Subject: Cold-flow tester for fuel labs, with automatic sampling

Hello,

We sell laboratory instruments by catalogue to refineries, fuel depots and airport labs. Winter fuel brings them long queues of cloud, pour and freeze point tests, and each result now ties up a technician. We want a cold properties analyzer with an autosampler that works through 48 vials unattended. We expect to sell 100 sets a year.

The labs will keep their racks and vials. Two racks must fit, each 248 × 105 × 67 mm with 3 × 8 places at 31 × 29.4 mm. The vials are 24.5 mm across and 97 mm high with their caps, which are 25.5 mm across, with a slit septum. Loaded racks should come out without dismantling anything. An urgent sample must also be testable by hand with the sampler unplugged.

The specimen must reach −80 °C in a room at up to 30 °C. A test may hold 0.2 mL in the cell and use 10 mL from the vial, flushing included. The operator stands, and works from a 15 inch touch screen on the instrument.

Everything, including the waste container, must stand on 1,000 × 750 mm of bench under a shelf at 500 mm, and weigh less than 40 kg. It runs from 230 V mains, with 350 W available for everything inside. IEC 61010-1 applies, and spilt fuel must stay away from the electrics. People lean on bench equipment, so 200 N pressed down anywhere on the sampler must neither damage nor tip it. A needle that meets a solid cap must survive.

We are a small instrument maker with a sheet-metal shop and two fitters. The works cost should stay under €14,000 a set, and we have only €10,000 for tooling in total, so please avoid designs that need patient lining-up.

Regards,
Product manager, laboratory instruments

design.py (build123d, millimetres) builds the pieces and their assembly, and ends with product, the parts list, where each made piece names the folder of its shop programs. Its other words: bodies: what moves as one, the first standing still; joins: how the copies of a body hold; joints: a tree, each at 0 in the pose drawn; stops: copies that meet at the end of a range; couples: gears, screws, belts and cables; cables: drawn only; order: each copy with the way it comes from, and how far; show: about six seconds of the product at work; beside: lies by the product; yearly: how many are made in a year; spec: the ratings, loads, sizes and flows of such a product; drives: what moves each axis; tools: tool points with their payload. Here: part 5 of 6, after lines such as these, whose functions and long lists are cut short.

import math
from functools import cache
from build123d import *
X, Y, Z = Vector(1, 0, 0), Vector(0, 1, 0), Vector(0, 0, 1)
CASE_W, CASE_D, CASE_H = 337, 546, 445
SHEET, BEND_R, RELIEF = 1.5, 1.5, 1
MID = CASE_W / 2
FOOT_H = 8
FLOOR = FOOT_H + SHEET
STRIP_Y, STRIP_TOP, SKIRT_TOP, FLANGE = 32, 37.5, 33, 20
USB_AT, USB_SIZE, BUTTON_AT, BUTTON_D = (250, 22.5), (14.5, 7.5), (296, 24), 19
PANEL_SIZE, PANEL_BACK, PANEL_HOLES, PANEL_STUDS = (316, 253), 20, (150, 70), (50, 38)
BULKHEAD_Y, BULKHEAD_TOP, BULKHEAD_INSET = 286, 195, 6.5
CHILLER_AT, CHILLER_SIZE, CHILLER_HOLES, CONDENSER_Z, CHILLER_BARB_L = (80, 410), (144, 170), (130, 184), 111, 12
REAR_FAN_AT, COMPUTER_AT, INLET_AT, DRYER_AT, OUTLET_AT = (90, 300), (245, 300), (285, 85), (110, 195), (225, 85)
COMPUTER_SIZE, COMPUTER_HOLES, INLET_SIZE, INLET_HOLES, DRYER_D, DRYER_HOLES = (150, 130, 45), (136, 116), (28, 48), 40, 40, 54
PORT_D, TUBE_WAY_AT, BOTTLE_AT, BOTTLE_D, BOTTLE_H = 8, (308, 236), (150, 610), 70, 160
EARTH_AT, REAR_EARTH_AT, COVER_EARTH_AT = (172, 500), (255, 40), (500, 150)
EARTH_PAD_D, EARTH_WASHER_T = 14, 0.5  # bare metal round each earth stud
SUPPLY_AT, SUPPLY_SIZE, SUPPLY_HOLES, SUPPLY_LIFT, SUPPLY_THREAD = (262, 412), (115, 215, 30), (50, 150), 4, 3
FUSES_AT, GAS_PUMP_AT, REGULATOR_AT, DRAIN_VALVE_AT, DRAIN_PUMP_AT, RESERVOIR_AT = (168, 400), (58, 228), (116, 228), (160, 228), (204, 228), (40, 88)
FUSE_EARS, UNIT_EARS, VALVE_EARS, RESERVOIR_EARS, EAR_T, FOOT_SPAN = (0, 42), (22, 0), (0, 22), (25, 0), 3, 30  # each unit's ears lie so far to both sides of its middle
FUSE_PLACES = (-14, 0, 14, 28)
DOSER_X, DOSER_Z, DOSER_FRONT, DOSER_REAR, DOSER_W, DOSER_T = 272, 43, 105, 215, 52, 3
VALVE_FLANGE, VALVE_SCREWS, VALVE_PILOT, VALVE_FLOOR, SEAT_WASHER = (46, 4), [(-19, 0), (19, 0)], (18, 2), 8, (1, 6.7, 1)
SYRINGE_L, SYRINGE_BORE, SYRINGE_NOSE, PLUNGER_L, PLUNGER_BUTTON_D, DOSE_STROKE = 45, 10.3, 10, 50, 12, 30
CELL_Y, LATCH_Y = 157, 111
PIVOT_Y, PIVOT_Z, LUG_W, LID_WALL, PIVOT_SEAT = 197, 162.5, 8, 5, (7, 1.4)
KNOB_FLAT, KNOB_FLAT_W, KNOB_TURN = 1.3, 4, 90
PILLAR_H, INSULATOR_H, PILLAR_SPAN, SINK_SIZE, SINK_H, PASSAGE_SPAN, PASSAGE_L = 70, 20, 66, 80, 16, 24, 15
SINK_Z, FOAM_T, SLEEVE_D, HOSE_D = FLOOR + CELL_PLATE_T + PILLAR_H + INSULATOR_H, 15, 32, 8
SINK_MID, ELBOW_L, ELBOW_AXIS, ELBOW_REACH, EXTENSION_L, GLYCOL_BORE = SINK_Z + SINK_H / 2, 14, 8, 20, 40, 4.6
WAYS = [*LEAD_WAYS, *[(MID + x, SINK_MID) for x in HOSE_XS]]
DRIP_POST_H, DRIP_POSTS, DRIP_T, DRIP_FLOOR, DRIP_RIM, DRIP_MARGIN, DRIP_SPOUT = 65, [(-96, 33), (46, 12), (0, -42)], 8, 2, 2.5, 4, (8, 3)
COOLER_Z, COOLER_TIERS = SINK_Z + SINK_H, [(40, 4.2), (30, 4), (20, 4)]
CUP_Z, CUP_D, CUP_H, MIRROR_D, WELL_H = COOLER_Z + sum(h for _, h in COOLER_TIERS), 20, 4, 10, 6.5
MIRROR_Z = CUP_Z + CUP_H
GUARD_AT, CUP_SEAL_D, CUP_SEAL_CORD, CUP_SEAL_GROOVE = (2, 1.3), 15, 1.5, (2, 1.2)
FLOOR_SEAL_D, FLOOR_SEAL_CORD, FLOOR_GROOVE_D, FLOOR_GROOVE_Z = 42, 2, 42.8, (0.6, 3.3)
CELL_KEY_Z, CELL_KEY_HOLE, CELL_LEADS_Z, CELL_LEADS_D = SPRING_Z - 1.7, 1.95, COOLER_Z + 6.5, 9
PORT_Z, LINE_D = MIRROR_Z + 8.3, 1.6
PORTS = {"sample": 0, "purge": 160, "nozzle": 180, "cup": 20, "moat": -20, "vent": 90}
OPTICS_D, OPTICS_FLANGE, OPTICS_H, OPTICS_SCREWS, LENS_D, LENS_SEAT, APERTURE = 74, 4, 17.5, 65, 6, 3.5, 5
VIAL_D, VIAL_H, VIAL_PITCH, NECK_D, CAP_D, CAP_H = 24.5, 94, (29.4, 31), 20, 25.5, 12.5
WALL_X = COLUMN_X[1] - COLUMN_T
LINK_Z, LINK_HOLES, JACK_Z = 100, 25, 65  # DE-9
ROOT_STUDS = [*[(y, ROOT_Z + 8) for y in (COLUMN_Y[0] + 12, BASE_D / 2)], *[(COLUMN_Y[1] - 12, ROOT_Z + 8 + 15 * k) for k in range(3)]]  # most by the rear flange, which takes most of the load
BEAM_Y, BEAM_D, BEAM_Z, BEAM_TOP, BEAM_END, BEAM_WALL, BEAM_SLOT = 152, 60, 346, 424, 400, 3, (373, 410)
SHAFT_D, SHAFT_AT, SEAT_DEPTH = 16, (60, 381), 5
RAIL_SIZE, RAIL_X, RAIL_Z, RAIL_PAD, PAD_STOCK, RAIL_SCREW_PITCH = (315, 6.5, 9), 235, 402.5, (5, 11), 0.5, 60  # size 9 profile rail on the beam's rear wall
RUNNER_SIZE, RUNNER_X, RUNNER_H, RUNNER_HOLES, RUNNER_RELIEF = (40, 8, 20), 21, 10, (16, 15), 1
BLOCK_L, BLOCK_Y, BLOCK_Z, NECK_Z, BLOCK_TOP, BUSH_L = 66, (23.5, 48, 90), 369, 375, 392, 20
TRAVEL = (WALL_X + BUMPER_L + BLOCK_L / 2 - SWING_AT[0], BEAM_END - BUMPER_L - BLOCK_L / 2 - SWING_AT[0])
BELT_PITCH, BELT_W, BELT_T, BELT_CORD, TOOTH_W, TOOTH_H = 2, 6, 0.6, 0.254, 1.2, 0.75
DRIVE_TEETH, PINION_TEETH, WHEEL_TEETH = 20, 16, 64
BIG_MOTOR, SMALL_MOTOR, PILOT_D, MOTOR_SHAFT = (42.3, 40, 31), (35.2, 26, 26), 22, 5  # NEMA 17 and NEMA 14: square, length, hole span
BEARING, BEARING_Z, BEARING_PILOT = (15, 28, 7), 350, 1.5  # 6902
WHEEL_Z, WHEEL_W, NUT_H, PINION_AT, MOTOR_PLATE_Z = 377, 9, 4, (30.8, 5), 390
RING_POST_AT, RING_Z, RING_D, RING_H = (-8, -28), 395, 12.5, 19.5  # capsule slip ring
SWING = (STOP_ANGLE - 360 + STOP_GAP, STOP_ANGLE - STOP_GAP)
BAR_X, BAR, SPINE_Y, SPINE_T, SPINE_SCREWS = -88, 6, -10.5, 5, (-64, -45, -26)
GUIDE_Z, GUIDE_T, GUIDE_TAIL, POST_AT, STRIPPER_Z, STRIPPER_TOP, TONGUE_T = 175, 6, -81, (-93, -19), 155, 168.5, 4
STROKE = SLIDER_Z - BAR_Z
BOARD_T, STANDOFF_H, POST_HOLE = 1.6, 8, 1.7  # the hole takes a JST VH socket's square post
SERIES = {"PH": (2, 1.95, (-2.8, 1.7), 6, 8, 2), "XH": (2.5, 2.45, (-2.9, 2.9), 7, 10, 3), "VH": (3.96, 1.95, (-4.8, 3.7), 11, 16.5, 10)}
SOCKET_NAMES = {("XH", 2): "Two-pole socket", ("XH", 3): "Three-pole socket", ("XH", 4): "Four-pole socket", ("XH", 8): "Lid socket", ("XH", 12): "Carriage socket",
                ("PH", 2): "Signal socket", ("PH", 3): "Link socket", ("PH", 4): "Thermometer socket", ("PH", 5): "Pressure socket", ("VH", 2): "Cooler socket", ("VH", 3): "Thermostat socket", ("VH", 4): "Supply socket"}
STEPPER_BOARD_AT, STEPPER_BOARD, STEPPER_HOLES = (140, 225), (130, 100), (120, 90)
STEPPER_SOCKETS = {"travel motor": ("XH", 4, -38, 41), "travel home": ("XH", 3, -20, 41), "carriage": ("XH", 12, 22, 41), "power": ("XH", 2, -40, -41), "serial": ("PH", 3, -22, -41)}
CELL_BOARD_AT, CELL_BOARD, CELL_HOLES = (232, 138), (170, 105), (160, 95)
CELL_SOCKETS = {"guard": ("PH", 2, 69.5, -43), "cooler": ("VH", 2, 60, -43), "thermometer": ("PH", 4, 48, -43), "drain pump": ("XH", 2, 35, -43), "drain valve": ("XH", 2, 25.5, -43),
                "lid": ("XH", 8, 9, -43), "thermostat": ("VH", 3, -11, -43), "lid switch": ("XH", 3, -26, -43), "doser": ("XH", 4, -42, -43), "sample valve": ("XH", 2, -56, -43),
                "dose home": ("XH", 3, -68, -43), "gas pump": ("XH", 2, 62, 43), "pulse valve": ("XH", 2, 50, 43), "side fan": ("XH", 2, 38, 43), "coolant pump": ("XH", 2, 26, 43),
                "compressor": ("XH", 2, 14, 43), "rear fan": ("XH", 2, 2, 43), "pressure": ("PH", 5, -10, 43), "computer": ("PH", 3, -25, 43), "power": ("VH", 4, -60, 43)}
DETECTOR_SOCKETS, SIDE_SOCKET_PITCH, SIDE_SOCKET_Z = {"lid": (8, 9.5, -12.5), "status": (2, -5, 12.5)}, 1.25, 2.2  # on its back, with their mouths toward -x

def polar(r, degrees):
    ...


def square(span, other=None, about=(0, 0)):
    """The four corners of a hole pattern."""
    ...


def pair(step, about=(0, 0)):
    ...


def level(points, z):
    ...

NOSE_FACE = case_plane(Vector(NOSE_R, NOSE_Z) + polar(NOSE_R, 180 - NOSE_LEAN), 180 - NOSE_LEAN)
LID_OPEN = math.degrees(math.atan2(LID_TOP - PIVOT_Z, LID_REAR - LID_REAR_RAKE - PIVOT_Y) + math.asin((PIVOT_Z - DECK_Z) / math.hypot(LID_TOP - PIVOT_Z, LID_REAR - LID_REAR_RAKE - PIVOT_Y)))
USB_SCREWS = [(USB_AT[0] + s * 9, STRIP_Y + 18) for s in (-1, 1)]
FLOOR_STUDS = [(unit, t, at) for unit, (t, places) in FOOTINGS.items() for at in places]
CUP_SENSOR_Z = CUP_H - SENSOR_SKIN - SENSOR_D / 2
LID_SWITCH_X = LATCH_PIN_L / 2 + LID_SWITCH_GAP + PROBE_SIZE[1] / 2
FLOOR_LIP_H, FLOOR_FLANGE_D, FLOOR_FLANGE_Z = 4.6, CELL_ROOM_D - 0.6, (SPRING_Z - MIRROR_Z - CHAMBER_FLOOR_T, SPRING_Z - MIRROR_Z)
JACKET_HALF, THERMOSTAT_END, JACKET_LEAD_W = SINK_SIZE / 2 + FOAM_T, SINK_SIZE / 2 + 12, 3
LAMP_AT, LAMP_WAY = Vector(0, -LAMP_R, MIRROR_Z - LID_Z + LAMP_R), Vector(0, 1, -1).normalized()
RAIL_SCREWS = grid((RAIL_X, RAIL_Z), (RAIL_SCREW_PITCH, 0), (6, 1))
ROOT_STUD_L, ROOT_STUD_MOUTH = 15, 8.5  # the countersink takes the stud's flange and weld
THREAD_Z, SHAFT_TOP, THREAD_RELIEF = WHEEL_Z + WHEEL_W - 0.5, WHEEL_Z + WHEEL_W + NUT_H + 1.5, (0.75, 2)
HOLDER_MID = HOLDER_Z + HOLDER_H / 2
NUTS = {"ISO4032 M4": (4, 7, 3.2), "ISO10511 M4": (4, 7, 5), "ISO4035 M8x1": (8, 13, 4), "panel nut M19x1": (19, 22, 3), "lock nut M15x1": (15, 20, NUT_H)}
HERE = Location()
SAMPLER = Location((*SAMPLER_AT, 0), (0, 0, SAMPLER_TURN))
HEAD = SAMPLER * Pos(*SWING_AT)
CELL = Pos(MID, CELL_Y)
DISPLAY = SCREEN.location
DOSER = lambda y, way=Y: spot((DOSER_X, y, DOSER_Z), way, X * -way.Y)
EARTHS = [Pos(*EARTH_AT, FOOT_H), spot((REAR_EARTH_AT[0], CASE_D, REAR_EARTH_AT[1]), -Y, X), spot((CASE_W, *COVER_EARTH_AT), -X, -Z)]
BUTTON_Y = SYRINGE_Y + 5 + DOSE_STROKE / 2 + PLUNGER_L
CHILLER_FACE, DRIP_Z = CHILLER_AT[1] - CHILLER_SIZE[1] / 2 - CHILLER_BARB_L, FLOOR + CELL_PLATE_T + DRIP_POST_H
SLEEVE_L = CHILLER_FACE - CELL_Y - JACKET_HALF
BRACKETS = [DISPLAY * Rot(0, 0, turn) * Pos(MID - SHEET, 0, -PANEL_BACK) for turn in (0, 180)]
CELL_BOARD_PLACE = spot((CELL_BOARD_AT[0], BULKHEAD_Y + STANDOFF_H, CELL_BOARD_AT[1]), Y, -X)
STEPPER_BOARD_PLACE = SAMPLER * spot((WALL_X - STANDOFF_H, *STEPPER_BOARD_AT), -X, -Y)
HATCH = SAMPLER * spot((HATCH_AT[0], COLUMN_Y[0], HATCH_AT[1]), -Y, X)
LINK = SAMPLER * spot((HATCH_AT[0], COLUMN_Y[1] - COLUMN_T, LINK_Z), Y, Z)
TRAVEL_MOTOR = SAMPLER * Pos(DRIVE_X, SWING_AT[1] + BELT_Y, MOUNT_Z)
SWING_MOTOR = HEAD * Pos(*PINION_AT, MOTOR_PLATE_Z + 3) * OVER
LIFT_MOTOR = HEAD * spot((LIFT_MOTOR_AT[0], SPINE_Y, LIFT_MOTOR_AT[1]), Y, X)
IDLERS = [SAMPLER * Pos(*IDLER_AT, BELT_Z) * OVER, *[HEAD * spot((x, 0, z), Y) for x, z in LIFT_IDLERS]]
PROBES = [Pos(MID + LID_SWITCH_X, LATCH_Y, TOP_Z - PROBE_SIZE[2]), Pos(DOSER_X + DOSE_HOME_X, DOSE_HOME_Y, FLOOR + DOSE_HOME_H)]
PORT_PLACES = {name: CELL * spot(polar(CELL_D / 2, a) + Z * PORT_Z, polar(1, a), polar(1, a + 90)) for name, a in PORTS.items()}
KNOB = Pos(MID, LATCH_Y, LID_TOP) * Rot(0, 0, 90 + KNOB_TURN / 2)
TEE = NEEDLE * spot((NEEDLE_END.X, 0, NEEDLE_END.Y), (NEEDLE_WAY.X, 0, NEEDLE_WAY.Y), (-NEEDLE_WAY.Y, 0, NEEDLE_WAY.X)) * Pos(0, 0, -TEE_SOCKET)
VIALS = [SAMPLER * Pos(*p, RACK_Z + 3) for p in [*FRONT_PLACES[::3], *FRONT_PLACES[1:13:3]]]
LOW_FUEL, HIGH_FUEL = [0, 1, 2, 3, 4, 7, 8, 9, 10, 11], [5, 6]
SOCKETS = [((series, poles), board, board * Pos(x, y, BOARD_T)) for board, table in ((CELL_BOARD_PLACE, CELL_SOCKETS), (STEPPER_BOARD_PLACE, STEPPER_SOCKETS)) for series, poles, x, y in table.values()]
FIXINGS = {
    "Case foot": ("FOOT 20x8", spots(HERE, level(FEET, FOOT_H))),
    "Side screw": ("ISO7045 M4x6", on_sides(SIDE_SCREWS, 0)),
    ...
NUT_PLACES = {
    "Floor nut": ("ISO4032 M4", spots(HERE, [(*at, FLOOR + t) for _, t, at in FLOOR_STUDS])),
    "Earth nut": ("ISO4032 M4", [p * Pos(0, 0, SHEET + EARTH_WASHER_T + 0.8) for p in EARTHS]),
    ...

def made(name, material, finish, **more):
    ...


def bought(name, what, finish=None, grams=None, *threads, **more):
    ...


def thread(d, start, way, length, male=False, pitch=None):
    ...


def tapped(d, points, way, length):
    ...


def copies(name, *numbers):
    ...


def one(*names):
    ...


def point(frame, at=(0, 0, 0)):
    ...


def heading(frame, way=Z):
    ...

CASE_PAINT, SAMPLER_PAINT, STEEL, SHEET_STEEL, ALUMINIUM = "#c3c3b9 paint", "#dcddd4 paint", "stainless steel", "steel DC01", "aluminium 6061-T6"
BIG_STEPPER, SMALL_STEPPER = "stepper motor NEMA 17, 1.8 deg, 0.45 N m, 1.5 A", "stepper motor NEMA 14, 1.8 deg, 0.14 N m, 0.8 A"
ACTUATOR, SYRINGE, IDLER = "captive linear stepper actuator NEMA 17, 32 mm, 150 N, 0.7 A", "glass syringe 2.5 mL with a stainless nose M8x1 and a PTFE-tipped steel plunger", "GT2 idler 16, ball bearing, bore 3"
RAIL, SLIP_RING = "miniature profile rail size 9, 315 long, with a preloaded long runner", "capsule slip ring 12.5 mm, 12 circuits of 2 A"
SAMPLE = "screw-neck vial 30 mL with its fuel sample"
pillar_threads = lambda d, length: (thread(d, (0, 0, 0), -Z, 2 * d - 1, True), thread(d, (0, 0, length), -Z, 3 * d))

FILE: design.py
PIECES = {k: v for entry in [
    *[made(name, SHEET_STEEL, CASE_PAINT) for name in ("Chassis", "Left side", "Right side", "Nose", "Bezel", "Rear panel")],
    *[made(name, "galvanised steel DX51D", "zinc steel") for name in ("Bulkhead", "Display bracket", "Doser bracket", "Motor mount")],
    made("Cell plate", ALUMINIUM, "aluminium"), *[made(name, "copper", "copper") for name in ("Heat sink", "Sink cover")], made("Cup", "copper", "chrome"),
    *[made(name, "acetal (POM)", "black plastic") for name in ("Cell base", "Chamber wall")],
    made("Drip tray", "PP", "#d2d2cc plastic", threads=tapped(4, level(DRIP_POSTS, 0), Z, DRIP_T)),
    made("Chamber floor", "PA6", "black plastic"), *[made(name, "foam", "black foam") for name in ("Sink jacket", "Sink collar")],  # closed-cell polyethylene
    made("Chamber gasket", "rubber FKM", "black rubber"),
    *[made(name, ALUMINIUM, "black paint") for name in ("Chamber top", "Lid", "Optics block", "Needle collar")],
    made("Knob", "free-cutting steel 11SMnPb30", "blackened steel"),
    made("Nozzle", "stainless steel 316", STEEL, set=True), *[made(name, "stainless steel 316", STEEL) for name in ("Moat drain", "Needle")],
    *[made(name, "stainless steel 304", STEEL) for name in ("Tube hook", "Home flag")], made("Runner leaf", "stainless spring steel 301", STEEL, flexible=True),
    *[made(name, "FR4", "green plastic") for name in ("Cell board", "Stepper board", "Detector board")],
    made("Base", "aluminium A356", "#0d2f6b paint"), made("Tray", "PP", "#d2d2cc plastic"),
    made("Column", SHEET_STEEL, SAMPLER_PAINT), made("Column foot", "mild steel S235", SAMPLER_PAINT),
    *[made(name, "aluminium 5052-H32", SAMPLER_PAINT) for name in ("Column hood", "Hatch")],
    made("Beam", "aluminium 6063-T6", SAMPLER_PAINT), made("End cap", ALUMINIUM, SAMPLER_PAINT), made("Arm plate", ALUMINIUM, SAMPLER_PAINT),
    *[made(name, ALUMINIUM, "aluminium") for name in ("Root plate", "Carriage block", "Runner shoe", "Belt clamp", "Carriage plate", "Swing housing", "Bearing spacer", "Inner spacer", "Swing collar", "Motor plate", "Spine")],
    made("Stripper", ALUMINIUM, "aluminium", threads=tapped(4, [(*POST_AT, STRIPPER_Z)], Z, STRIPPER_TOP - STRIPPER_Z)),
    made("Guide bar", ALUMINIUM, "#5a4a40 anodised aluminium"),
    made("Swing shaft", "stainless steel 303", STEEL, threads=[thread(BEARING[0], (0, 0, THREAD_Z), Z, SHAFT_TOP - THREAD_Z, True, 1)]),
    *[made(name, "PA12", SAMPLER_PAINT) for name in ("Carriage cover", "Drum")],
    made("Fin", "PA12", "#c6c6c6 paint"), made("Slider", "PA12", "white plastic"), made("Needle guide", "acetal (POM)", "white plastic"),
    *[bought(name, standard, "grey rubber" if name == "Case foot" else None) for name, (standard, _) in {**FIXINGS, **NUT_PLACES}.items()],
    *[bought(name, FIXINGS[name][0], STEEL, material="stainless steel 304") for name in ("Needle screw", "Valve screw", "Cell bolt", "Cup key", "Cell key")],
    *[bought(name, f"hardened dowel pin {FIXINGS[name][0]}", "steel", material="hardened steel") for name in ("Fixed stop", "Arm stop")],
    bought("Display", "15 inch touch display 12 V 15 W", "#2b313c plastic", 2400, *tapped(4, level(square(2 * PANEL_HOLES[0], 2 * PANEL_HOLES[1]), -PANEL_BACK), Z, 8)),
    bought("Weld stud", "weld stud M4x8", "steel", None, thread(4, (0, 0, 1), Z, 7, True), material="mild steel S235"),
    bought("Root stud", f"weld stud ISO 13918 PT M4x{ROOT_STUD_L}", "steel", None, thread(4, (0, 0, 1.5), Z, ROOT_STUD_L - 1.5, True), material="mild steel S235"),
    bought("Weld standoff", "weld standoff M3x8", "steel", None, thread(3, (0, 0, 0), Z, STANDOFF_H), material="mild steel S235"),
    bought("Badge", "self-adhesive film plate 56 x 19", "#155a82 plastic", material="PC"),
    bought("USB socket", "USB-A socket, chassis mount", STEEL, 18, *tapped(4, [(x - USB_AT[0], y - STRIP_Y - SHEET, 0) for x, y in USB_SCREWS], Z, 8)),
    bought("Power button", "push button 19 mm, 24 V 2 A", STEEL, 25, thread(BUTTON_D, (0, 0, 0), -Z, 20, True, 1)),
    bought("Button nut", "panel nut M19x1", STEEL, None, thread(BUTTON_D, (0, 0, 0), Z, 3, pitch=1)),
    bought("Power supply", "enclosed power supply 90-260 V AC to 24 V 14.6 A 350 W", "aluminium", 900, *tapped(4, level(square(*SUPPLY_HOLES), 0), Z, SUPPLY_THREAD)),
    bought("Supply spacer", "spacer 4.3 x 8 x 4", "aluminium", material=ALUMINIUM),
    bought("Ring terminal", "ring terminal M4", "brass"), bought("Toothed washer", "toothed lock washer DIN 6797 M4", "zinc steel"),
    bought("Grommet", "rubber grommet 36 x 1.5", "black rubber", material="rubber NBR"), bought("Lid grommet", "slit rubber grommet 3 x 6 for a 6 mm wall", "black rubber", material="rubber NBR"),
    bought("Cable bush", "nylon cable bush 4 x 6 x 6", "black plastic", material="PA6"), bought("Shaft liner", "nylon cable sleeve 7.6 x 9, cut to 57", "white plastic", material="PA6"),
    bought("Ribbon clip", "self-adhesive clamp for flat cable", "white plastic", material="PA6"), bought("Cable clip", "self-adhesive open clip for 2.5 mm cable", "black plastic", material="PA6"),
    bought("Computer", "embedded computer 24 V 25 W with USB, Ethernet, four serial ports and a 12 V display outlet", "dark grey paint", 900, *tapped(4, level(square(*COMPUTER_HOLES), 0), -Z, 8)),
    bought("Mains inlet", "IEC C14 inlet with switch and fuse, 250 V 6.3 A", "black plastic", 60, *tapped(4, [(s * INLET_HOLES / 2, 0, 0) for s in (-1, 1)], -Z, 8)),
    bought("Dryer", "desiccant dryer cartridge 40 x 140", "#8fb4d8 plastic", 220, *tapped(4, [(s * DRYER_HOLES / 2, 0, 0) for s in (-1, 1)], -Z, 8)),
    bought("Fan", "fan 120 x 25, 24 V 4 W", "black plastic", 160),
    bought("Chiller", "miniature low-temperature compressor liquid chiller with pump, fan, lagged tank and ports, and run input, 24 V 150 W, to -30 C, cooling 100 W at -25 C", "dark grey paint", 3400),
    bought("Fuse block", "blade fuse block 32 V with fuses of 7.5, 5, 3 and 3 A", "black plastic", 80),
    bought("Gas pump", "diaphragm gas pump 24 V 4 W", "dark grey plastic", 160),
    bought("Regulator", "miniature relieving pressure regulator, 0 to 0.35 bar, locked at 0.14", "black plastic", 70),
    bought("Drain pump", "diaphragm liquid pump, PTFE and FKM, 24 V 4 W", "white plastic", 160),
    bought("Drain valve", "three-way solenoid valve on a foot, PTFE, 24 V 3 W", "white plastic", 70),  # at rest the cup's drain is shut and the moat's is open
    bought("Waste bottle", "HDPE waste bottle 500 mL with a vented three-port cap", "white plastic", 70),  # a run of 48 samples gives 250 mL
    bought("Gas reservoir", "air reservoir 0.08 L with two bleed restrictors and a pressure switch, 0.12 bar", "aluminium", 170),
    bought("Pulse valve", "solenoid valve, normally closed, 24 V 2 W", "dark grey plastic", 110, *tapped(4, level(pair((0, FOOT_SPAN / 2)), 0), Z, 8)),
    bought("Sample valve", "three-way solenoid valve with flange, PTFE, 24 V 3 W, 3 bar", "white plastic", 120,
           thread(PORT_D, (0, 0, VALVE_PILOT[1]), -Z, VALVE_PILOT[1] + VALVE_FLOOR), thread(5, (8, 15, -15), -Y, 7)),
    bought("Seat washer", "PTFE sealing washer 1 x 6.7 x 1", "white plastic", material="PTFE"),
    bought("Relief valve", "relief valve tee M5 for 1.6 tube, PEEK, 2 bar, with thread sealant", "#c8b896 plastic", 10, thread(5, (0, 0, 0), -Z, 6, True)),
    bought("Syringe", SYRINGE, "clear", 14, thread(PORT_D, (0, 0, 0), -Z, SYRINGE_NOSE, True), material="glass"),
    bought("Plunger", SYRINGE, STEEL, 10, thread(4, (0, 0, PLUNGER_L), -Z, 7)),
    bought("Dosing actuator", ACTUATOR, "black paint", 280, *tapped(3, level(square(BIG_MOTOR[2]), 0), -Z, 4.5)),
    bought("Dosing rod", ACTUATOR, STEEL, 12, thread(4, (0, 0, 0), Z, 6, True)),
    *[bought(name, "flat inductive proximity switch 23 x 8, front sensing, 24 V PNP, 2 mm", "#d8a020 plastic", 5) for name in ("Lid switch", "Dose switch")],
    bought("Power jack", "JACK 5.5x2.1"),
    *[bought(name, f"JST {series} socket with plug, {poles} poles, {SERIES[series][5]} A", "white plastic") for (series, poles), name in SOCKET_NAMES.items()],
    *[bought(name, f"JST GH side-entry socket with plug, {DETECTOR_SOCKETS[use][0]} poles, 1 A", "white plastic") for name, use in (("Detector socket", "lid"), ("Status socket", "status"))],
    *[bought(name, f"stainless hexagon spacer M4x{high}, male and female", STEEL, None, *pillar_threads(4, high)) for name, high in (("Cell pillar", PILLAR_H), ("Drip post", DRIP_POST_H))],
    bought("Insulating spacer", f"insulating hexagon spacer M4x{INSULATOR_H}, polyamide with brass threads, male and female", "black plastic", 3, *pillar_threads(4, INSULATOR_H)),
    bought("Motor post", "hexagon spacer M3x15, male and female", "brass", None, *pillar_threads(3, MOTOR_PLATE_Z - NECK_Z)),
    bought("Cover post", "hexagon spacer M3x45, male and female", "brass", None, *pillar_threads(3, BEAM_TOP - 4 - NECK_Z)),
    bought("Ring post", "hexagon spacer M3x20, male and female", "brass", None, *pillar_threads(3, RING_Z - NECK_Z)),
    bought("Hose barb", "swivel elbow hose barb M8x1 for 6 mm hose, with ear clamp and thread sealant", "brass", None, thread(PORT_D, (0, 0, 0), -Z, 7, True)),
    bought("Port extension", f"hexagon extension M8x1 x {EXTENSION_L}, male and female, with thread sealant", "brass", None, thread(PORT_D, (0, 0, 0), -Z, 7, True), thread(PORT_D, (0, 0, EXTENSION_L), -Z, 9)),
    bought("Hose sleeve", f"closed-cell foam pipe insulation {HOSE_D} x {SLEEVE_D}, cut to {SLEEVE_L:g}", "black foam", 5, material="foam"),
    bought("Thermostat", "stud thermostat 60 C, normally closed, 10 A", "black plastic", 8, thread(4, (0, 0, 0), -Z, 6, True)),
    bought("Cell spring", "stainless wave spring 49 x 59, 6.5 high when free, 200 N at 3.5", STEEL, 7, material="stainless spring steel 301"),
    bought("Peltier stack", "three-stage Peltier module 24 V 2.5 A, low-temperature grade, dT max 116 K, lifts 1.3 W from -88 to -20 C", "white plastic", 45),
    *[bought(name, f"{kind} sensor 1.5 x 10 with phosphor bronze leads", "white plastic", material="ceramic") for name, kind in (("Thermometer", "four-wire Pt100"), ("Guard sensor", "Pt1000"))],  # such leads bring the cup next to no heat
    bought("Port fitting", "ferrule fitting M5 for 1.6 tube, with thread sealant", STEEL, None, thread(5, (0, 0, 0), -Z, 10, True)),
    bought("Drain union", "ferrule union M5 for two 1.6 tubes, with thread sealant", STEEL, None, thread(5, (0, 0, 0), -Z, 10, True)),
    bought("Reducing union", "ferrule union M5 for 1 and 1.6 tube, with thread sealant", STEEL, None, thread(5, (0, 0, 0), -Z, 10, True)),
    bought("Vent fitting", "push-in fitting M5 for 4 mm hose, with thread sealant", STEEL, None, thread(5, (0, 0, 0), -Z, 10, True)),
    bought("Cup seal", f"ORING {CUP_SEAL_D}x{CUP_SEAL_CORD}", material="rubber FVMQ (fluorosilicone)"),  # squeezed 20%; it bears both fuel and cold
    bought("Floor seal", f"ORING {FLOOR_SEAL_D}x{FLOOR_SEAL_CORD}", material="rubber FKM"),  # stretched 2%, squeezed 20%
    bought("Lid seal", "ORING 50x2.5", material="rubber FKM"),  # 55 Shore A, squeezed 16%
    bought("Lens", "plano-convex lens 6, f 6", "clear", material="glass"),  # the sample, 25 under it, is imaged 8 over it, on the detector
    bought("Lamp", "LED 3", "red plastic"), bought("Status light", "LED 3", "clear"),  # the lamp gives 660 nm
    bought("Pivot screw", "shoulder screw 4 x 4, M3, low head", STEEL, None, thread(3, (0, 0, 0), -Z, 5, True)),
    bought("Knob clip", "DIN6799 6"),
    bought("Knob washer", "wave washer 8.4 x 16 x 0.3, 1.2 high when free, 20 N", STEEL, material="spring steel"),
    bought("Base plug", "domed hole plug 8, chromed", "chrome", material="brass"),
    bought("Sampler foot", "rubber foot 17 x 11 with M4 stud", "grey rubber", 5, thread(4, (0, 0, 0), Z, 8, True)),
    bought("Rack", "polypropylene tube rack, 3 x 8 places of 25 mm", "#4d5b94 plastic", material="PP"),
    bought("Vial", SAMPLE, "clear", None, thread(NECK_D, (0, 0, VIAL_H), -Z, 10, True, 3), material="glass"),
    bought("Vial cap", "open-top cap 20-400 with slit septum", "black plastic", None, thread(NECK_D, (0, 0, 0), -Z, 10, pitch=3), material="PP"),
    bought("Small sample", SAMPLE, "#9a5a10 plastic", 6, prop=True), bought("Large sample", SAMPLE, "#c49a14 plastic", 12, prop=True),
    bought("Serial socket", "DE-9 socket, rear mount", "steel", 10, *tapped(3, [(s * LINK_HOLES / 2, 0, 0) for s in (-1, 1)], -Z, 6)),
    bought("Jack post", "D-sub jack post, M3 stud", "zinc steel", None, thread(3, (0, 0, 0), -Z, 6, True)),
    bought("Guide shaft", "hardened and ground shaft 16 g6, black chromed", "blackened steel", material="hardened shaft steel"),
    bought("Rail", RAIL, "steel", 120, *tapped(3, [(x - RAIL_X, 0, 0) for x, _ in RAIL_SCREWS], -Y, RAIL_SIZE[1])),
    bought("Runner", RAIL, "steel", 26, *tapped(3, [(x, -RUNNER_H, z) for x, z in square(*RUNNER_HOLES)], Y, 3)),
    bought("Bumper", "stop bolt M4 x 25 with urethane tip", "blackened steel", None, thread(4, (0, 0, 0), -Z, 6, True)),
    bought("Shaft bush", f"steel-backed PTFE plain bearing ISO 3547, {SHAFT_D} x {SHAFT_D + 2} x {BUSH_L}", "steel"),
    bought("Travel stator", BIG_STEPPER, "black paint", 215, *tapped(3, level(square(BIG_MOTOR[2]), 0), -Z, 4.5)), bought("Travel rotor", BIG_STEPPER, "steel", 70),
    bought("Small stator", SMALL_STEPPER, "black paint", 95, *tapped(3, level(square(SMALL_MOTOR[2]), 0), -Z, 4.5)), bought("Small rotor", SMALL_STEPPER, "steel", 28),
    bought("Drive pulley", "GT2 pulley, 20 teeth, bore 5", "aluminium", None, thread(3, (2.5, 0, -7.5), X, 5.5), material=ALUMINIUM),
    bought("Small pulley", "GT2 pulley, 16 teeth, bore 5", "aluminium", None, thread(3, (2.5, 0, -7.5), X, 4), material=ALUMINIUM),
    bought("Swing pulley", "GT2 pulley, 64 teeth, bore 15", "aluminium", None, thread(3, (0, 7.5, 0), Y, 12), material=ALUMINIUM),
    bought("Travel belt", "open GT2 timing belt, 6 wide, cut to 380 teeth", "#b4b4ae rubber", material="TPU"),
    *[bought(name, f"endless GT2 timing belt, 6 wide, {teeth} teeth", "#b4b4ae rubber", material="TPU") for name, teeth in (("Swing belt", 75), ("Lift belt", 193))],
    bought("Idler core", IDLER, "steel"), bought("Idler", IDLER, "aluminium"), bought("Idler spacer", "spacer tube 3 x 5 x 15", STEEL),
    *[bought(name, "deep-groove ball bearing, type 6902, bore 15", "steel") for name in ("Outer ring", "Inner ring")],
    bought("Lock nut", "lock nut M15x1", STEEL, None, thread(BEARING[0], (0, 0, 0), Z, NUT_H, pitch=1)),
    bought("Home sensor", "slotted optical switch 5 V", "black plastic"),
    bought("Junction", "flat cable breakout with keyed sockets, 12 poles", "white plastic"),
    bought("Slip ring stator", SLIP_RING, "black plastic", 7), bought("Slip ring rotor", SLIP_RING, "black plastic", 2),
    bought("Tee", "reducing compression tee, 3 to 1.6 mm tube", STEEL, material="stainless steel 316"),
] for k, v in entry.items()}


def socket_copies(board):
    kinds = [kind for kind, _, _ in SOCKETS]
    return [f"{SOCKET_NAMES[kind]}-{kinds[:k + 1].count(kind)}" for k, (kind, on, _) in enumerate(SOCKETS) if on is board]


VIAL_NUMBERS, ROOT_STUD_COPIES = range(1, len(VIALS) + 1), copies("Root stud", *range(1, len(ROOT_STUDS) + 1))
SAMPLES = [(f"{name}-{n + 1}", f"Vial-{k + 1}") for name, vials in (("Small sample", LOW_FUEL), ("Large sample", HIGH_FUEL)) for n, k in enumerate(vials)]
BODIES = {
    "frame": [],
    "carriage": [*one("Carriage block", "Runner", "Runner shoe", "Runner leaf", "Belt clamp", "Carriage plate", "Swing housing", "Bearing spacer", "Motor plate", "Small stator", "Swing belt", "Junction", "Ring post", "Slip ring stator"),
                 *one("Carriage cover", "Home flag", "Flag screw", "Cable bush"), "Home sensor-2", "Sensor screw-2", *copies("Ribbon clip", 2, 3), *copies("Bumper", 1, 2), *copies("Shaft bush", 1, 2),
                 *copies("Outer ring", 1, 2), *copies("Motor post", 1, 2, 3), *copies("Cover post", 1, 2),
                 *[c for name in ("Runner screw", "Leaf screw", "Clamp screw", "Plate screw", "Plate dowel", "Housing screw", "Swing motor screw", "Motor plate screw", "Cover screw", "Junction screw", "Ring screw", "Fixed stop")
                   for c in copies(name)]],
    "arm": [*one("Swing shaft", "Shaft liner", "Slip ring rotor", "Inner spacer", "Swing collar", "Swing pulley", "Lock nut", "Arm plate", "Spine", "Guide bar", "Lift belt", "Fin", "Drum", "Tube hook", "Needle guide", "Stripper"),
            "Small stator-2", "Home sensor-3", "Sensor screw-3", "Home flag-2", "Flag screw-2", *copies("Inner ring", 1, 2), *copies("Idler core", 2, 3, 4),
            *[c for name in ("Arm stop", "Wheel screw", "Hub screw", "Spine screw", "Lift motor screw", "Idler screw", "Guide screw", "Drum screw", "Stripper post", "Post nut") for c in copies(name)]],
    "needle": one("Slider", "Needle collar", "Needle", "Tee", "Needle screw"),
    "travel rotor": one("Travel rotor", "Drive pulley", "Pulley screw"),
    "swing rotor": ["Small rotor-1", "Small pulley-1", "Pulley screw-2"],
    "lift rotor": ["Small rotor-2", "Small pulley-2", "Pulley screw-3"],
    **{f"idler {k}": [f"Idler-{k}"] for k in (1, 2, 3, 4)},
    "plunger": one("Plunger", "Dosing rod"),
    "lid": [*one("Lid", "Optics block", "Lens", "Lamp", "Status light", "Detector board", "Detector socket", "Status socket", "Cable clip", "Stop screw", "Knob washer"), *copies("Optics screw"), *copies("Detector screw")],
    "knob": one("Knob", "Knob clip", "Latch pin"),
}
# Set screws, and every screw on carriage and arm, go in with medium threadlocker.
JOINS = [
    *[[a, b, "weld"] for a in one("Left side", "Right side") for b in one("Nose", "Bezel")],  # TIG corner seams, ground flush
    ["Column foot-1", "Column-1", "weld"],
    *[["Left side-1" if k < 3 else "Right side-1", f"Weld stud-{k}", "weld"] for k in (1, 2, 3, 4, 5)],  # capacitor discharge
    *[[c, "Column-1", "weld"] for c in [*copies("Weld standoff", 1, 2, 3, 4), *ROOT_STUD_COPIES]],
    *[[c, sheet + "-1", "press"] for name, sheet in (("Skirt nut", "Chassis"), ("Floor stud", "Chassis"), ("Rear nut", "Rear panel"), ("Board standoff", "Bulkhead"),
                                                     ("Hatch nut", "Column"), ("Probe standoff", "Doser bracket"), ("Plate dowel", "Carriage plate"), ("Fixed stop", "Carriage plate"),
                                                     ("Arm stop", "Arm plate"), ("Latch pin", "Knob"), ("Cup key", "Cup"), ("Cell key", "Cell base")) for c in copies(name)],
    *[[c, "Chassis-1", "glue"] for c in copies("Case foot")],
    *[[*one(a, b), "glue"] for a, b in (("Peltier stack", "Heat sink"), ("Thermometer", "Cup"), ("Guard sensor", "Cup"))],  # heat-conducting: soft silicone under the stack, epoxy round the sensors
    ["Sink cover-1", "Heat sink-1", "solder"], ["Base plug-1", "Base-1", "glue"],
    *[[*one(a, b), "glue"] for a, b in (("Badge", "Nose"), ("Sink jacket", "Heat sink"), ("Sink collar", "Heat sink"), ("Cable clip", "Detector board"), ("Lens", "Optics block"),
                                        ("Lamp", "Optics block"), ("Status light", "Lid"), ("Tube hook", "Drum"), ("Cable bush", "Carriage plate"), ("Shaft liner", "Swing shaft"), ("Ribbon clip", "Beam"))],
    *[[c, "Sink jacket-1", "glue"] for c in copies("Hose sleeve", 1, 2)],  # like all seams of the lagging, so that no damp air gets in
    *[[c, "Detector board-1", "solder"] for c in one("Detector socket", "Status socket")],
    ["Slip ring rotor-1", "Shaft liner-1", "glue"], *[[c, "Carriage block-1", "glue"] for c in copies("Ribbon clip", 2, 3)],
    *[[c, board, "solder"] for board, place in (("Cell board-1", CELL_BOARD_PLACE), ("Stepper board-1", STEPPER_BOARD_PLACE)) for c in socket_copies(place)],
    *[[c, "Carriage block-1", "press"] for c in copies("Shaft bush", 1, 2)],
    ["Earth stud-1", "Chassis-1", "press"], ["Earth stud-2", "Rear panel-1", "press"],
    # Compression nuts swage ferrules onto the tubes, and can be undone
    ["Tee-1", "Needle-1", "crimp"], ["Pulse valve-1", "Nozzle-1", "crimp"], ["Drain union-1", "Moat drain-1", "crimp"],
    *[[f"Rack-{k}", "Tray-1", "rests"] for k in (1, 2)],
    *[[f"Vial-{k}", "Rack-1", "rests"] for k in VIAL_NUMBERS],
    *[[sample, vial, "rests"] for sample, vial in SAMPLES],  # a liquid in its vial
]


def joint(name, kind, on, moves, frame, way=Z, **more):
    return {"name": name, "type": kind, "on": on, "moves": moves, "at": point(frame), "axis": heading(frame, way), **more}


JOINTS = [
    joint("travel", "slide", "frame", "carriage", HEAD * Pos(0, *SHAFT_AT), X, range=list(TRAVEL), after={"swing": 90}),  # the arm swings out before it nears the column
    joint("swing", "hinge", "carriage", "arm", HEAD * Pos(0, 0, BEARING_Z + 10), range=list(SWING)),
    joint("lift", "slide", "arm", "needle", HEAD * Pos(BAR_X, 0, HOLDER_MID), range=[-STROKE, 0]),
    joint("dose", "slide", "frame", "plunger", DOSER(BUTTON_Y), range=[-DOSE_STROKE / 2, DOSE_STROKE / 2]),
    joint("travel rotor", "hinge", "frame", "travel rotor", TRAVEL_MOTOR),
    joint("swing rotor", "hinge", "carriage", "swing rotor", SWING_MOTOR, -Z),
    joint("lift rotor", "hinge", "arm", "lift rotor", LIFT_MOTOR),
    joint("idler 1", "hinge", "frame", "idler 1", IDLERS[0], -Z),
    *[joint(f"idler {k}", "hinge", "arm", f"idler {k}", IDLERS[k - 1]) for k in (2, 3, 4)],
    joint("lid", "hinge", "frame", "lid", Pos(MID, PIVOT_Y, PIVOT_Z), -X, range=[0, LID_OPEN], holds_by="hand"),
    joint("latch", "hinge", "lid", "knob", KNOB, range=[0, KNOB_TURN], holds_by=one("Knob washer", "Knob")),
]
STOPS = [{"joint": name, "at": at, "between": between} for name, at, between in (
    ("travel", TRAVEL[0], ["Bumper-1", "Root plate-1"]), ("travel", TRAVEL[1], ["Bumper-2", "End cap-1"]),
    *[("swing", end, one("Arm stop", "Fixed stop")) for end in SWING],
    ("lift", -STROKE, one("Slider", "Fin")), ("lift", 0, one("Slider", "Arm plate")),
    ("dose", -DOSE_STROKE / 2, one("Plunger", "Syringe")), ("dose", DOSE_STROKE / 2, one("Plunger", "Dosing actuator")),
    ("lid", 0, ["Optics block-1", "Lid seal-1"]), ("lid", LID_OPEN, one("Lid", "Nose")), *[("latch", end, one("Knob", "Stop screw")) for end in (0, KNOB_TURN)])]
COUPLES = [
    {"follows": "travel rotor", "drive": "travel", "ratio": 360 / (DRIVE_TEETH * BELT_PITCH), "between": one("Drive pulley", "Belt clamp"), "belt": "Travel belt-1"},
    {"follows": "idler 1", "drive": "travel rotor", "between": one("Idler", "Drive pulley"), "belt": "Travel belt-1"},
    {"follows": "swing rotor", "drive": "swing", "ratio": WHEEL_TEETH / PINION_TEETH, "between": one("Small pulley", "Swing pulley"), "belt": "Swing belt-1"},
    {"follows": "lift rotor", "drive": "lift", "ratio": 360 / (PINION_TEETH * BELT_PITCH), "between": ["Small pulley-2", "Slider-1"], "belt": "Lift belt-1"},
    *[{"follows": f"idler {k}", "drive": "lift rotor", "between": [f"Idler-{k}", "Small pulley-2"], "belt": "Lift belt-1", "crossed": k == 4} for k in (2, 3, 4)],
]


# ---- Order of assembly
def put(names, way=Z, travel=40, frame=HERE):
    names = [names] if isinstance(names, str) else names
    return {"put": [n if n[0] == "@" or n[-1].isdigit() else n + "-1" for n in names], "from": heading(frame, way), "travel": travel}


def first(name):
    return {"put": [name if name[-1].isdigit() else name + "-1"]}


def fit(name, *numbers, way=Z, extra=4):
    """Standard parts go in along their own axes, those that lie alike in one step."""
    standard, places = {**FIXINGS, **NUT_PLACES}[name]
    length, steps = float(standard.split("x")[1]) if "x" in standard and standard not in NUTS else 10, {}
    for k in numbers or range(1, len(places) + 1):
        steps.setdefault(tuple(heading(places[k - 1], way)), []).append(f"{name}-{k}")
    return [{"put": names, "from": list(direction), "travel": length + extra} for direction, names in steps.items()]


def group(name, *steps):
    return {"group": name, "steps": list(steps)}


def belt(name):  # laid round its pulleys with the motor slack in its slots
    return {"put": [name + "-1"], "in_place": "threaded"}


def stand(unit, *names, travel=60):
    """A unit is lowered onto its studs, and its nuts go on from above."""
    return [put(list(names), Z, travel), *nuts_of(unit)]


def nuts_of(unit):
    return fit("Floor nut", *[k + 1 for k, (name, _, _) in enumerate(FLOOR_STUDS) if name == unit])


ANALYZER_ORDER = [
    first("Chassis"), *fit("Skirt nut"), *fit("Floor stud", way=-Z), *fit("Earth stud", 1, way=-Z), put("Toothed washer"), put("Ring terminal"), *fit("Earth nut", 1), *fit("Case foot", way=-Z),
    put(f"Grommet-{len(WAYS) + 1}", Z, 10), put("USB socket", Y), put("Power button", -Y), put("Button nut", Y), put(copies("Supply spacer", 1, 2, 3, 4)), put("Power supply", Z, 60), *fit("Floor screw"),
    *stand("units", "Fuse block", "Gas pump", "Regulator", "Drain valve", "Drain pump", "Gas reservoir"),
    group("doser", first("Doser bracket"), *fit("Probe standoff", way=-Z), put("Sample valve", -Y), *fit("Valve screw"), put("Relief valve"), put("Seat washer", Y, 20),
          {"put": one("Syringe", "Plunger"), "path": [[0, 12, 0], [0, 0, 50]]}, put(["Dosing actuator", "Dosing rod"], Y, 60), *fit("Actuator screw"), put("Dose switch", X), *fit("Probe screw", 2)), *stand("doser", "@doser", travel=80),
    group("bulkhead", first("Bulkhead"), *fit("Board standoff", way=-Z), put(copies("Grommet", *range(1, len(WAYS) + 1)), -Y, 10),
          group("cell board", first("Cell board"), put(socket_copies(CELL_BOARD_PLACE), Y)), put("@cell board", Y), *fit("Cell board screw")), *stand("bulkhead", "@bulkhead", travel=220),
    group("cell", first("Heat sink"), put("Sink cover", -Z), put("Port extension", -X), put(copies("Hose barb", 1, 2), -X, 10), put("Thermostat", X), put("Sink jacket", -Z),  # the hoses go on here
          put(copies("Insulating spacer", 1, 2, 3, 4), -Z), put(copies("Cell pillar", 1, 2, 3, 4), -Z),
          group("drip tray", first("Drip tray"), put(copies("Drip post", 1, 2, 3), -Z),
                group("cell plate", first("Cell plate"), put("Pulse valve"), *fit("Cell plate screw", 5, 6)), put("@cell plate", -Z, 70), *fit("Cell plate screw", 7, 8, 9)),
          put("@drip tray", -Z, 90), *fit("Cell plate screw", 1, 2, 3, 4),
          put("Peltier stack"), group("cell base", first("Cell base"), *fit("Cell key", way=-Z)), put("@cell base"), put("Sink collar"),
          group("cup", first("Chamber floor"), put("Floor seal"), put("Cup seal", -Z), group("mirror", first("Cup"), *fit("Cup key", way=-Z), put(["Thermometer", "Guard sensor"], Y)), put("@mirror", -Z)), put("@cup"), put("Cell spring"),
          group("wall", first("Chamber wall"), *[put(name, Z, 20, PORT_PLACES[port]) for name, port in zip([*copies("Port fitting", 1, 2, 3), "Reducing union", "Drain union", "Vent fitting"], PORTS)],
                {"put": one("Moat drain"), "path": [heading(PORT_PLACES["moat"], (0, 0, -22)), [0, 0, 20]]}), put("@wall"),
          put("Nozzle", -X, 45), put("Chamber gasket"),
          group("top", first("Chamber top"), put("Lid grommet", Z, 10), put("Lid switch", -Z), *fit("Probe screw", 1), put("Lid seal")), put("@top"), *fit("Cell bolt")),
    *stand("cell", "@cell", travel=200), put(copies("Hose sleeve", 1, 2), Y, 110),
    {"put": one("Chiller"), "path": [[0, 0, 15], [0, 25, 0], [0, 0, 200]]}, *nuts_of("chiller"),  # its hoses go on while it stands back from the cell board
    group("rear", first("Rear panel"), *fit("Rear nut"), *fit("Earth stud", 2, way=-Z), put("Toothed washer-2", -Y), put("Ring terminal-2", -Y), *fit("Earth nut", 2),
          put(["Computer", "Mains inlet", "Dryer", "Fan"], -Y), *fit("Rear screw"), *fit("Rear fan screw"), *fit("Fan nut"), put("Power jack", Y), *fit("Port nut", 1)),
    {"put": ["@rear"], "path": [[0, 0, 12], [0, 160, 0]]}, *nuts_of("rear"),
    group("cover", first("Left side"), put("Nose", X, 20), put("Bezel", X, 20), put("Right side", X, 20), put(copies("Weld stud", 1, 2), X, 20), put(copies("Weld stud", 3, 4, 5), -X, 20),
          put("Toothed washer-3", -X), put("Ring terminal-3", -X), *fit("Earth nut", 3),
          {"put": ["Display-1"], "path": [heading(DISPLAY, (0, 0, -8)), heading(DISPLAY, (0, 0, -320))]},
          *[{"put": [f"Display bracket-{k + 1}"], "path": [heading(p, (-12, 0, 0)), heading(p, (0, 0, -300))]} for k, p in enumerate(BRACKETS)],
          *fit("Display nut"), *fit("Display screw"), put("Badge", Z, 20, NOSE_FACE.location)),
    group("lid", first("Lid"), put("Status light", -Z),
          group("optics", first("Optics block"), put("Lens"), put("Lamp", -LAMP_WAY, 15),
                group("detector", first("Detector board"), put(["Detector socket", "Status socket"]), put("Cable clip")), put("@detector"), *fit("Detector screw")),
          put("@optics", -Z), *fit("Optics screw"),  # both plugs go in while the optics hang under the lid
          put("Knob washer"), put("Knob", Z, 50), put("Knob clip", -Y, 30), *fit("Latch pin", way=-Z), *fit("Stop screw")),
    put("@lid"), put("Pivot screw-1", -X, 20), put("Pivot screw-2", X, 20),
    put("@cover", Z, 450), *fit("Side screw"),  # its earth lead and the display's are put on while it stands beside the chassis
]
ARM_ORDER = group(
    "arm", first("Arm plate"), *fit("Arm stop"), put("Swing shaft"), put("Shaft liner", Z, 70), *fit("Hub screw"), put("Home flag-2"), *fit("Flag screw", 2), put("Home sensor-3", -Z), *fit("Sensor screw", 3),
    group("spine", first("Spine"), put(["Small stator-2", "Small rotor-2"], Z * -1, 40, LIFT_MOTOR), *fit("Lift motor screw"), put("Small pulley-2", Y, 30, HEAD), *fit("Pulley screw", 3),
          *[put([f"Idler core-{k}", f"Idler-{k}"], Y, 20, HEAD) for k in (2, 3, 4)], *fit("Idler screw")), put("@spine", -Z, 60), *fit("Spine screw", 1, 2, 3),
    group("slide", first("Guide bar"), put("Slider")), {"put": ["@slide"], "path": [[0, 0, -15], heading(HEAD, (-40, 0, 0))]}, *fit("Spine screw", 4), belt("Lift belt"),
    put("Fin", -Z, 180), put("Needle guide", -Z), *fit("Guide screw"), *fit("Stripper post"), *fit("Post nut", 1), *fit("Post nut", 2, extra=15), *fit("Post nut", 3, extra=15), put("Stripper", -Z),
    group("drum", first("Drum"), put("Tube hook", -Z)), put("@drum", -Z, 200), *fit("Drum screw"),
    put("Needle collar", -Z, 20), put("Needle", Z, 180), *fit("Needle screw"), put("Tee", Z, 8, TEE))
CARRIAGE_ORDER = group(
    "carriage", first("Carriage plate"), *fit("Plate dowel"), *fit("Fixed stop"), put("Cable bush"), put("Home sensor-2", -Z), *fit("Sensor screw", 2),
    group("bearings", first("Swing housing"), put(["Outer ring-1", "Inner ring-1"]), put(["Bearing spacer", "Inner spacer"]), put(["Outer ring-2", "Inner ring-2"])), put("@bearings", -Z), *fit("Housing screw"),
    ARM_ORDER, put("@arm", -Z, 60), put("Swing collar"), put("Swing pulley"), *fit("Wheel screw", extra=8), put("Lock nut"), put(copies("Motor post", 1, 2, 3)),
    group("swing motor", first("Motor plate"), put(["Small stator-1", "Small rotor-1"]), *fit("Swing motor screw"), put("Small pulley", -Z), *fit("Pulley screw", 2)),
    put("@swing motor"), belt("Swing belt"), *fit("Motor plate screw"),
    put("Ring post"), put(["Slip ring stator", "Slip ring rotor"]), *fit("Ring screw"),
    group("block", first("Carriage block"), put("Shaft bush-1", -X, 30, HEAD), put("Shaft bush-2", X, 30, HEAD), put("Home flag", X, 20, HEAD), *fit("Flag screw", 1),
          put("Bumper-1", -X, 20, HEAD), put("Bumper-2", X, 20, HEAD), put("Ribbon clip-2", -Z), put("Ribbon clip-3"), put("Runner leaf"), *fit("Leaf screw", 1),
          group("runner", first("Runner shoe"), put(["Rail", "Runner"], Y, 20, HEAD), *fit("Runner screw")), put("@runner", Y, 40, HEAD), *fit("Leaf screw", 2)),
    put("@block", Z, 60), *fit("Plate screw"), put("Junction"), *fit("Junction screw"))

SAMPLER_ORDER = group(
    "sampler", first("Base"), put(copies("Sampler foot", 1, 2, 3, 4), -Z), put("Base plug", -Y, 10, SAMPLER),
    group("column", first("Column"), *fit("Hatch nut"), put("Column foot", -Z), put([*copies("Weld standoff", 1, 2, 3, 4), *ROOT_STUD_COPIES], -X, 70, SAMPLER)),
    put("@column"), *fit("Column bolt"), *fit("Foot screw"),
    put("Tray"), *fit("Tray screw"), put("Hatch", Z, 20, HATCH), *fit("Hatch screw"), put("Serial socket", -Z, 20, LINK), put(copies("Jack post", 1, 2), Z, 12, LINK), put("Power jack-2", Y, 30, SAMPLER), *fit("Port nut", 2),
    put("Root plate", -X, 80, SAMPLER), *fit("Root screw"), *fit("Root nut"), put("Beam", X, 40, SAMPLER), *fit("Beam screw"),  # tightened for good here, before the motor hides one: the guides need no lining up
    {"put": ["Ribbon clip-1"], "path": [[0, 0, 30], heading(SAMPLER, (0, -70, 0))]},
    group("travel motor", first("Motor mount"), put(["Travel stator", "Travel rotor"], -Z), *fit("Travel motor screw"), put("Drive pulley"), *fit("Pulley screw", 1)), put("@travel motor", -X, 70, SAMPLER), *fit("Mount screw"),
    put("Guide shaft", X, 340, SAMPLER), CARRIAGE_ORDER, put("@carriage", X, 340, SAMPLER), *fit("Rail screw"),
    group("end cap", first("End cap"), put("Home sensor", -X, 20, SAMPLER), *fit("Sensor screw", 1), put(["Idler core-1", "Idler-1"], -X, 20, SAMPLER), put("Idler spacer", -X, 20, SAMPLER), *fit("Idler pin")),
    put("@end cap", X, 30, SAMPLER), *fit("End cap screw"),
    belt("Travel belt"), {"put": ["Belt clamp-1"], "path": [heading(HEAD, (0, -14, 0)), [0, 0, 40]]}, *fit("Clamp screw"), put(copies("Cover post", 1, 2)), put("Carriage cover", Z, 90), *fit("Cover screw"),
    group("stepper board", first("Stepper board"), put(socket_copies(STEPPER_BOARD_PLACE), Z, 20, STEPPER_BOARD_PLACE)), put("@stepper board", -X, 70, SAMPLER), *fit("Stepper board screw"),
    put("Column hood", -X, 70, SAMPLER), *fit("Hood screw"),
    group("samples", first("Rack"), *[put(list(pair), Z, 110) for pair in SAMPLES], put(copies("Vial cap", *VIAL_NUMBERS), Z, 20)),
    *[{"put": [rack], "path": [[0, 0, 4], heading(SAMPLER, (300, 0, 0))]} for rack in ("@samples", "Rack-2")])


# ---- Cables and tubes
def run(body, frame, r, *corners):
    """Points and directions along straights that are joined by bends of radius r."""
    corners = [Vector(c) for c in corners]
    ways = [(b - a).normalized() for a, b in zip(corners, corners[1:])]
    stations = [(corners[0], ways[0])]
    for corner, come, go in zip(corners[1:], ways, ways[1:]):
        reach = r * math.tan(math.radians(come.get_angle(go)) / 2)
        stations += [(corner - come * reach, come), (corner + go * reach, go)]
    stations.append((corners[-1], ways[-1]))
    return [[body, point(frame, p), heading(frame, way)] for k, (p, way) in enumerate(stations) if not k or (p - stations[k - 1][0]).length > 0.3]


def via(body, frame, at, way):
    return [[body, point(frame, at), heading(frame, Vector(way).normalized())]]


def cable(d, finish, through):
    return {"d": d, "finish": finish, "through": through}


def laid(d, finish, *corners, frame=HERE, body="frame"):
    return cable(d, finish, run(body, frame, 3.2 * d, *corners))


def cores(count, through, step):
    """Single wires side by side, step apart."""
    shifted = lambda k: [[body, list(Vector(at) + Vector(step) * (k - (count - 1) / 2)), way] for body, at, way in through]
    return [cable(0.9, finish, shifted(k)) for k, finish in enumerate(("red plastic", "black plastic", "yellow plastic")[:count])]


def plug(name, out):
    """A socket on the cell board, and the first corner straight out from it."""
    series, _, u, v = CELL_SOCKETS[name]
    x, z = CELL_BOARD_AT[0] - u, CELL_BOARD_AT[1] + v
    return (x, BULKHEAD_Y + STANDOFF_H + BOARD_T + SERIES[series][4], z), (x, out, z)


def forward(name, x, z, y):
    """From a lower socket of the cell board, down and forward through the bulkhead."""
    return *plug(name, 326), (x, 326, z), (x, y, z)


def at_port(name, r, z=PORT_Z):
    return point(CELL, polar(r, PORTS[name]) + Z * z)


def to_bottle(x, y, z, lane):
    """Down through the floor, back under the case, and up into the waste bottle."""
    out, turn = BOTTLE_AT[0] + 6.5 * lane, 258 + 4 * lane
    return (x, y, z), (x, y, 3), (x, turn, 3), (out, turn + 155, 3), (out, CASE_D + 14, 3), (out, CASE_D + 14, BOTTLE_H + 25), (out, BOTTLE_AT[1], BOTTLE_H + 25), (out, BOTTLE_AT[1], BOTTLE_H)


def stepper_plug(name, out):
    series, _, u, v = STEPPER_SOCKETS[name]
    y, z = STEPPER_BOARD_AT[0] - u, STEPPER_BOARD_AT[1] + v
    return (WALL_X - STANDOFF_H - BOARD_T - SERIES[series][4], y, z), (out, y, z)


LEAD, EARTH, PTFE, HOSE, GAS = "black rubber", "#9fb82a plastic", "#d9d9d4 plastic", "#303030 rubber", "#9fc3e0 plastic"
PC_Y, SUPPLY_TOP, PUMP_TOP, UNDER_TRAY = CASE_D - SHEET - COMPUTER_SIZE[2], FLOOR + SUPPLY_LIFT + SUPPLY_SIZE[2] + 5, FLOOR + 44, DRIP_Z - 4.5
FUSES_TOP, TANK_X, RESERVOIR_TOP, UNDER_FLANGE = FLOOR + 28, CHILLER_AT[0] + CHILLER_SIZE[0] / 2 - 2, FLOOR + 50, MIRROR_Z + FLOOR_FLANGE_Z[0] - 1.4
LID_PLUG, STATUS_PLUG = ((x - 5.8, -y, OPTICS_H + BOARD_T + SIDE_SOCKET_Z) for _, x, y in DETECTOR_SOCKETS.values())
JUNCTION_TOP, EARTH_UP, ASKEW = BLOCK_TOP + 8, SHEET + EARTH_WASHER_T + 2.4, heading(SAMPLER, (0.7, 0.7, 0.5))
RIBBON_FLOOR, RIBBON_UNDER, RIBBON_OVER = BEAM_Z + BEAM_WALL + 2.5, BLOCK_Z - 2.5, BLOCK_TOP + 2.5
fuse = lambda k, z: [(FUSES_AT[0], FUSES_AT[1] + FUSE_PLACES[k], high) for high in (FUSES_TOP, z)]
reservoir = lambda y, z: [(RESERVOIR_AT[0], RESERVOIR_AT[1] + y, high) for high in (RESERVOIR_TOP, z)]
to_cup = lambda x, z: [(MID + x, CELL_Y + y, high) for y, high in ((50, UNDER_FLANGE), (17.2, UNDER_FLANGE), (17.2, CUP_Z + z), (8.5, CUP_Z + z))]
port_of = lambda unit, x, y, z: [(unit[0] + x, unit[1] + y, high) for high in (PUMP_TOP, z)]
# Rails: mains 90-260 V, 4 A, from the switched and fused inlet to the supply, with earth to bare pads on chassis, rear panel and cover.
#   24 V, 14.6 A from the supply through the fuse block to the chiller's compressor (5.7 A, fuse 7.5), the cell board (4 A, fuse 5), the computer with the display
#   (1.7 A, fuse 3) and, by the outlet jack, the sampler (1.5 A, fuse 3). Each board makes its own 5 V, 0.3 A. A lead of several cores is drawn as one
# Cell board: Peltier stack by the filtered chopper Q1, reversing relay K1 and the sink's thermostat in series, on a fuse of 3.15 A (cooler, thermostat); Pt100 (thermometer);
#   a comparator that drops K1 when the cup passes 78 C (guard); lamp, status light and detector (lid); the latch's probe, which also holds the dosing driver off (lid switch);
#   dosing actuator by A2 (doser) and its probe (dose home); the reservoir's switch (pressure); valves and pumps by their switches, on a fuse of 2.5 A. One switch
#   starts the chiller's fan, pump and compressor together (side fan, coolant pump, compressor); the rear fan always runs.
# Stepper board: travel motor by A2, a DRV8825 set to 1.5 A (travel motor), swing and lift motors by A3 and A4 (flat cable, junction, slip ring); three home sensors to the controller.
# The front button asks the computer to shut down; the inlet's switch cuts all drives. There are no brakes or encoders.
CABLES = [
    laid(6, LEAD, (285, 514.5, 90), (285, 490, 90), (285, 490, SUPPLY_TOP)),  # mains: live, neutral, earth
    laid(3, EARTH, (278, 514.5, 70), (278, 500, 70), (198, 500, 70), (198, 500, FOOT_H + EARTH_UP), point(EARTHS[0], (14, 0, EARTH_UP))),  # earth to the chassis
    laid(3, EARTH, (292, 514.5, 68), (292, 500, 68), (316, 500, 68), (316, CASE_D - EARTH_UP, 68), (316, CASE_D - EARTH_UP, REAR_EARTH_AT[1]), point(EARTHS[1], (14, 0, EARTH_UP))),  # and to the rear panel
    laid(3, EARTH, (296, 514.5, 78), (296, 495, 78), (326, 495, 78), (326, 320, 78), (326, 320, 215), (326, 478, 215), (326, 478, 100),  # and to the cover, with a loop for lifting it off
         (CASE_W - EARTH_UP, COVER_EARTH_AT[0], 100), point(EARTHS[2], (14, 0, EARTH_UP))),
    laid(4, "red plastic", (222, 340, SUPPLY_TOP), (222, 340, 85), (FUSES_AT[0], 372, 85), (FUSES_AT[0], 372, FUSES_TOP)),
    laid(4, "red plastic", *fuse(0, 60), (TANK_X, FUSES_AT[1] + FUSE_PLACES[0], 60)),
    laid(4, "red plastic", *fuse(1, 135), (292, 400, 135), (292, 331, 135), *plug("power", 331)[::-1]),
    laid(3, "red plastic", *fuse(2, 290), (185, 470, 290), (185, PC_Y, 290)),
    laid(3, "red plastic", *fuse(3, OUTLET_AT[1]), (OUTLET_AT[0], 465, OUTLET_AT[1]), (OUTLET_AT[0], CASE_D - 13, OUTLET_AT[1])),
    laid(5, LEAD, (200, PC_Y, 330), (200, 460, 330), (200, 460, 400), (40, 460, 400), (40, 460, 240), *[point(DISPLAY, (200 - MID, 0, z)) for z in (-110, -38)]),  # display, with a like loop
    laid(3, LEAD, *plug("computer", 480), (257, 480, 260), (257, PC_Y, 260)),
    laid(4, LEAD, (236, PC_Y, 250), (236, 440, 250), (236, 440, 52), (236, 115, 52), (241, 85, 20), (241, STRIP_Y + SHEET + 25, 20)),  # front USB
    laid(3, LEAD, (277, PC_Y, 250), (277, 460, 250), (277, 460, 55), (277, 276, 55), (326, 262, 55), (326, 110, 55), (BUTTON_AT[0], 80, BUTTON_AT[1]), (BUTTON_AT[0], STRIP_Y + 32, BUTTON_AT[1])),
    *cores(2, run("frame", HERE, 2.8, *forward("guard", 172, 67, 270), (172, 270, 133), (MID + GUARD_AT[0], 235, 133), *to_cup(*GUARD_AT)), (1, 0, 0)),
    laid(3, "red plastic", *forward("cooler", 178, 56, 262), (178, 262, 105), *[(MID - 2.3, y, CELL_LEADS_Z - 0.7) for y in (245, CELL_Y + COOLER_TIERS[1][0] / 2)]),
    *cores(2, run("frame", HERE, 2.8, *forward("thermometer", 184, 68, 250), (184, 250, 137), (MID, 225, 137), *to_cup(0, CUP_SENSOR_Z)), (1, 0, 0)),
    laid(3, LEAD, *forward("drain pump", 189, 56, 272), (204, 272, 30), (204, DRAIN_PUMP_AT[1] + 27, 30)),
    laid(3, LEAD, *forward("drain valve", 195, 64, 256), (182, 236, 52), (184, 228, 32), (DRAIN_VALVE_AT[0] + 12, 228, 32)),
    laid(3, LEAD, *forward("thermostat", 240, 62, CELL_Y), (240, CELL_Y, SINK_MID), (MID + THERMOSTAT_END, CELL_Y, SINK_MID)),
    laid(3, LEAD, *forward("lid switch", 263, 70, 270), (246, 244, 70), (246, LATCH_Y, 70), *[point(PROBES[0], (x, 0, 3.7)) for x in (246 - MID - LID_SWITCH_X, 19)]),
    laid(3, LEAD, *forward("doser", 274, 74, 266), (274, 266, 45), (274, DOSER_REAR + 36, 45)),
    laid(3, LEAD, *forward("sample valve", 282, 75, 255), (292, 200, 75), (292, 60, 75), (DOSER_X, 60, 75), (DOSER_X, 60, DOSER_Z + 12)),
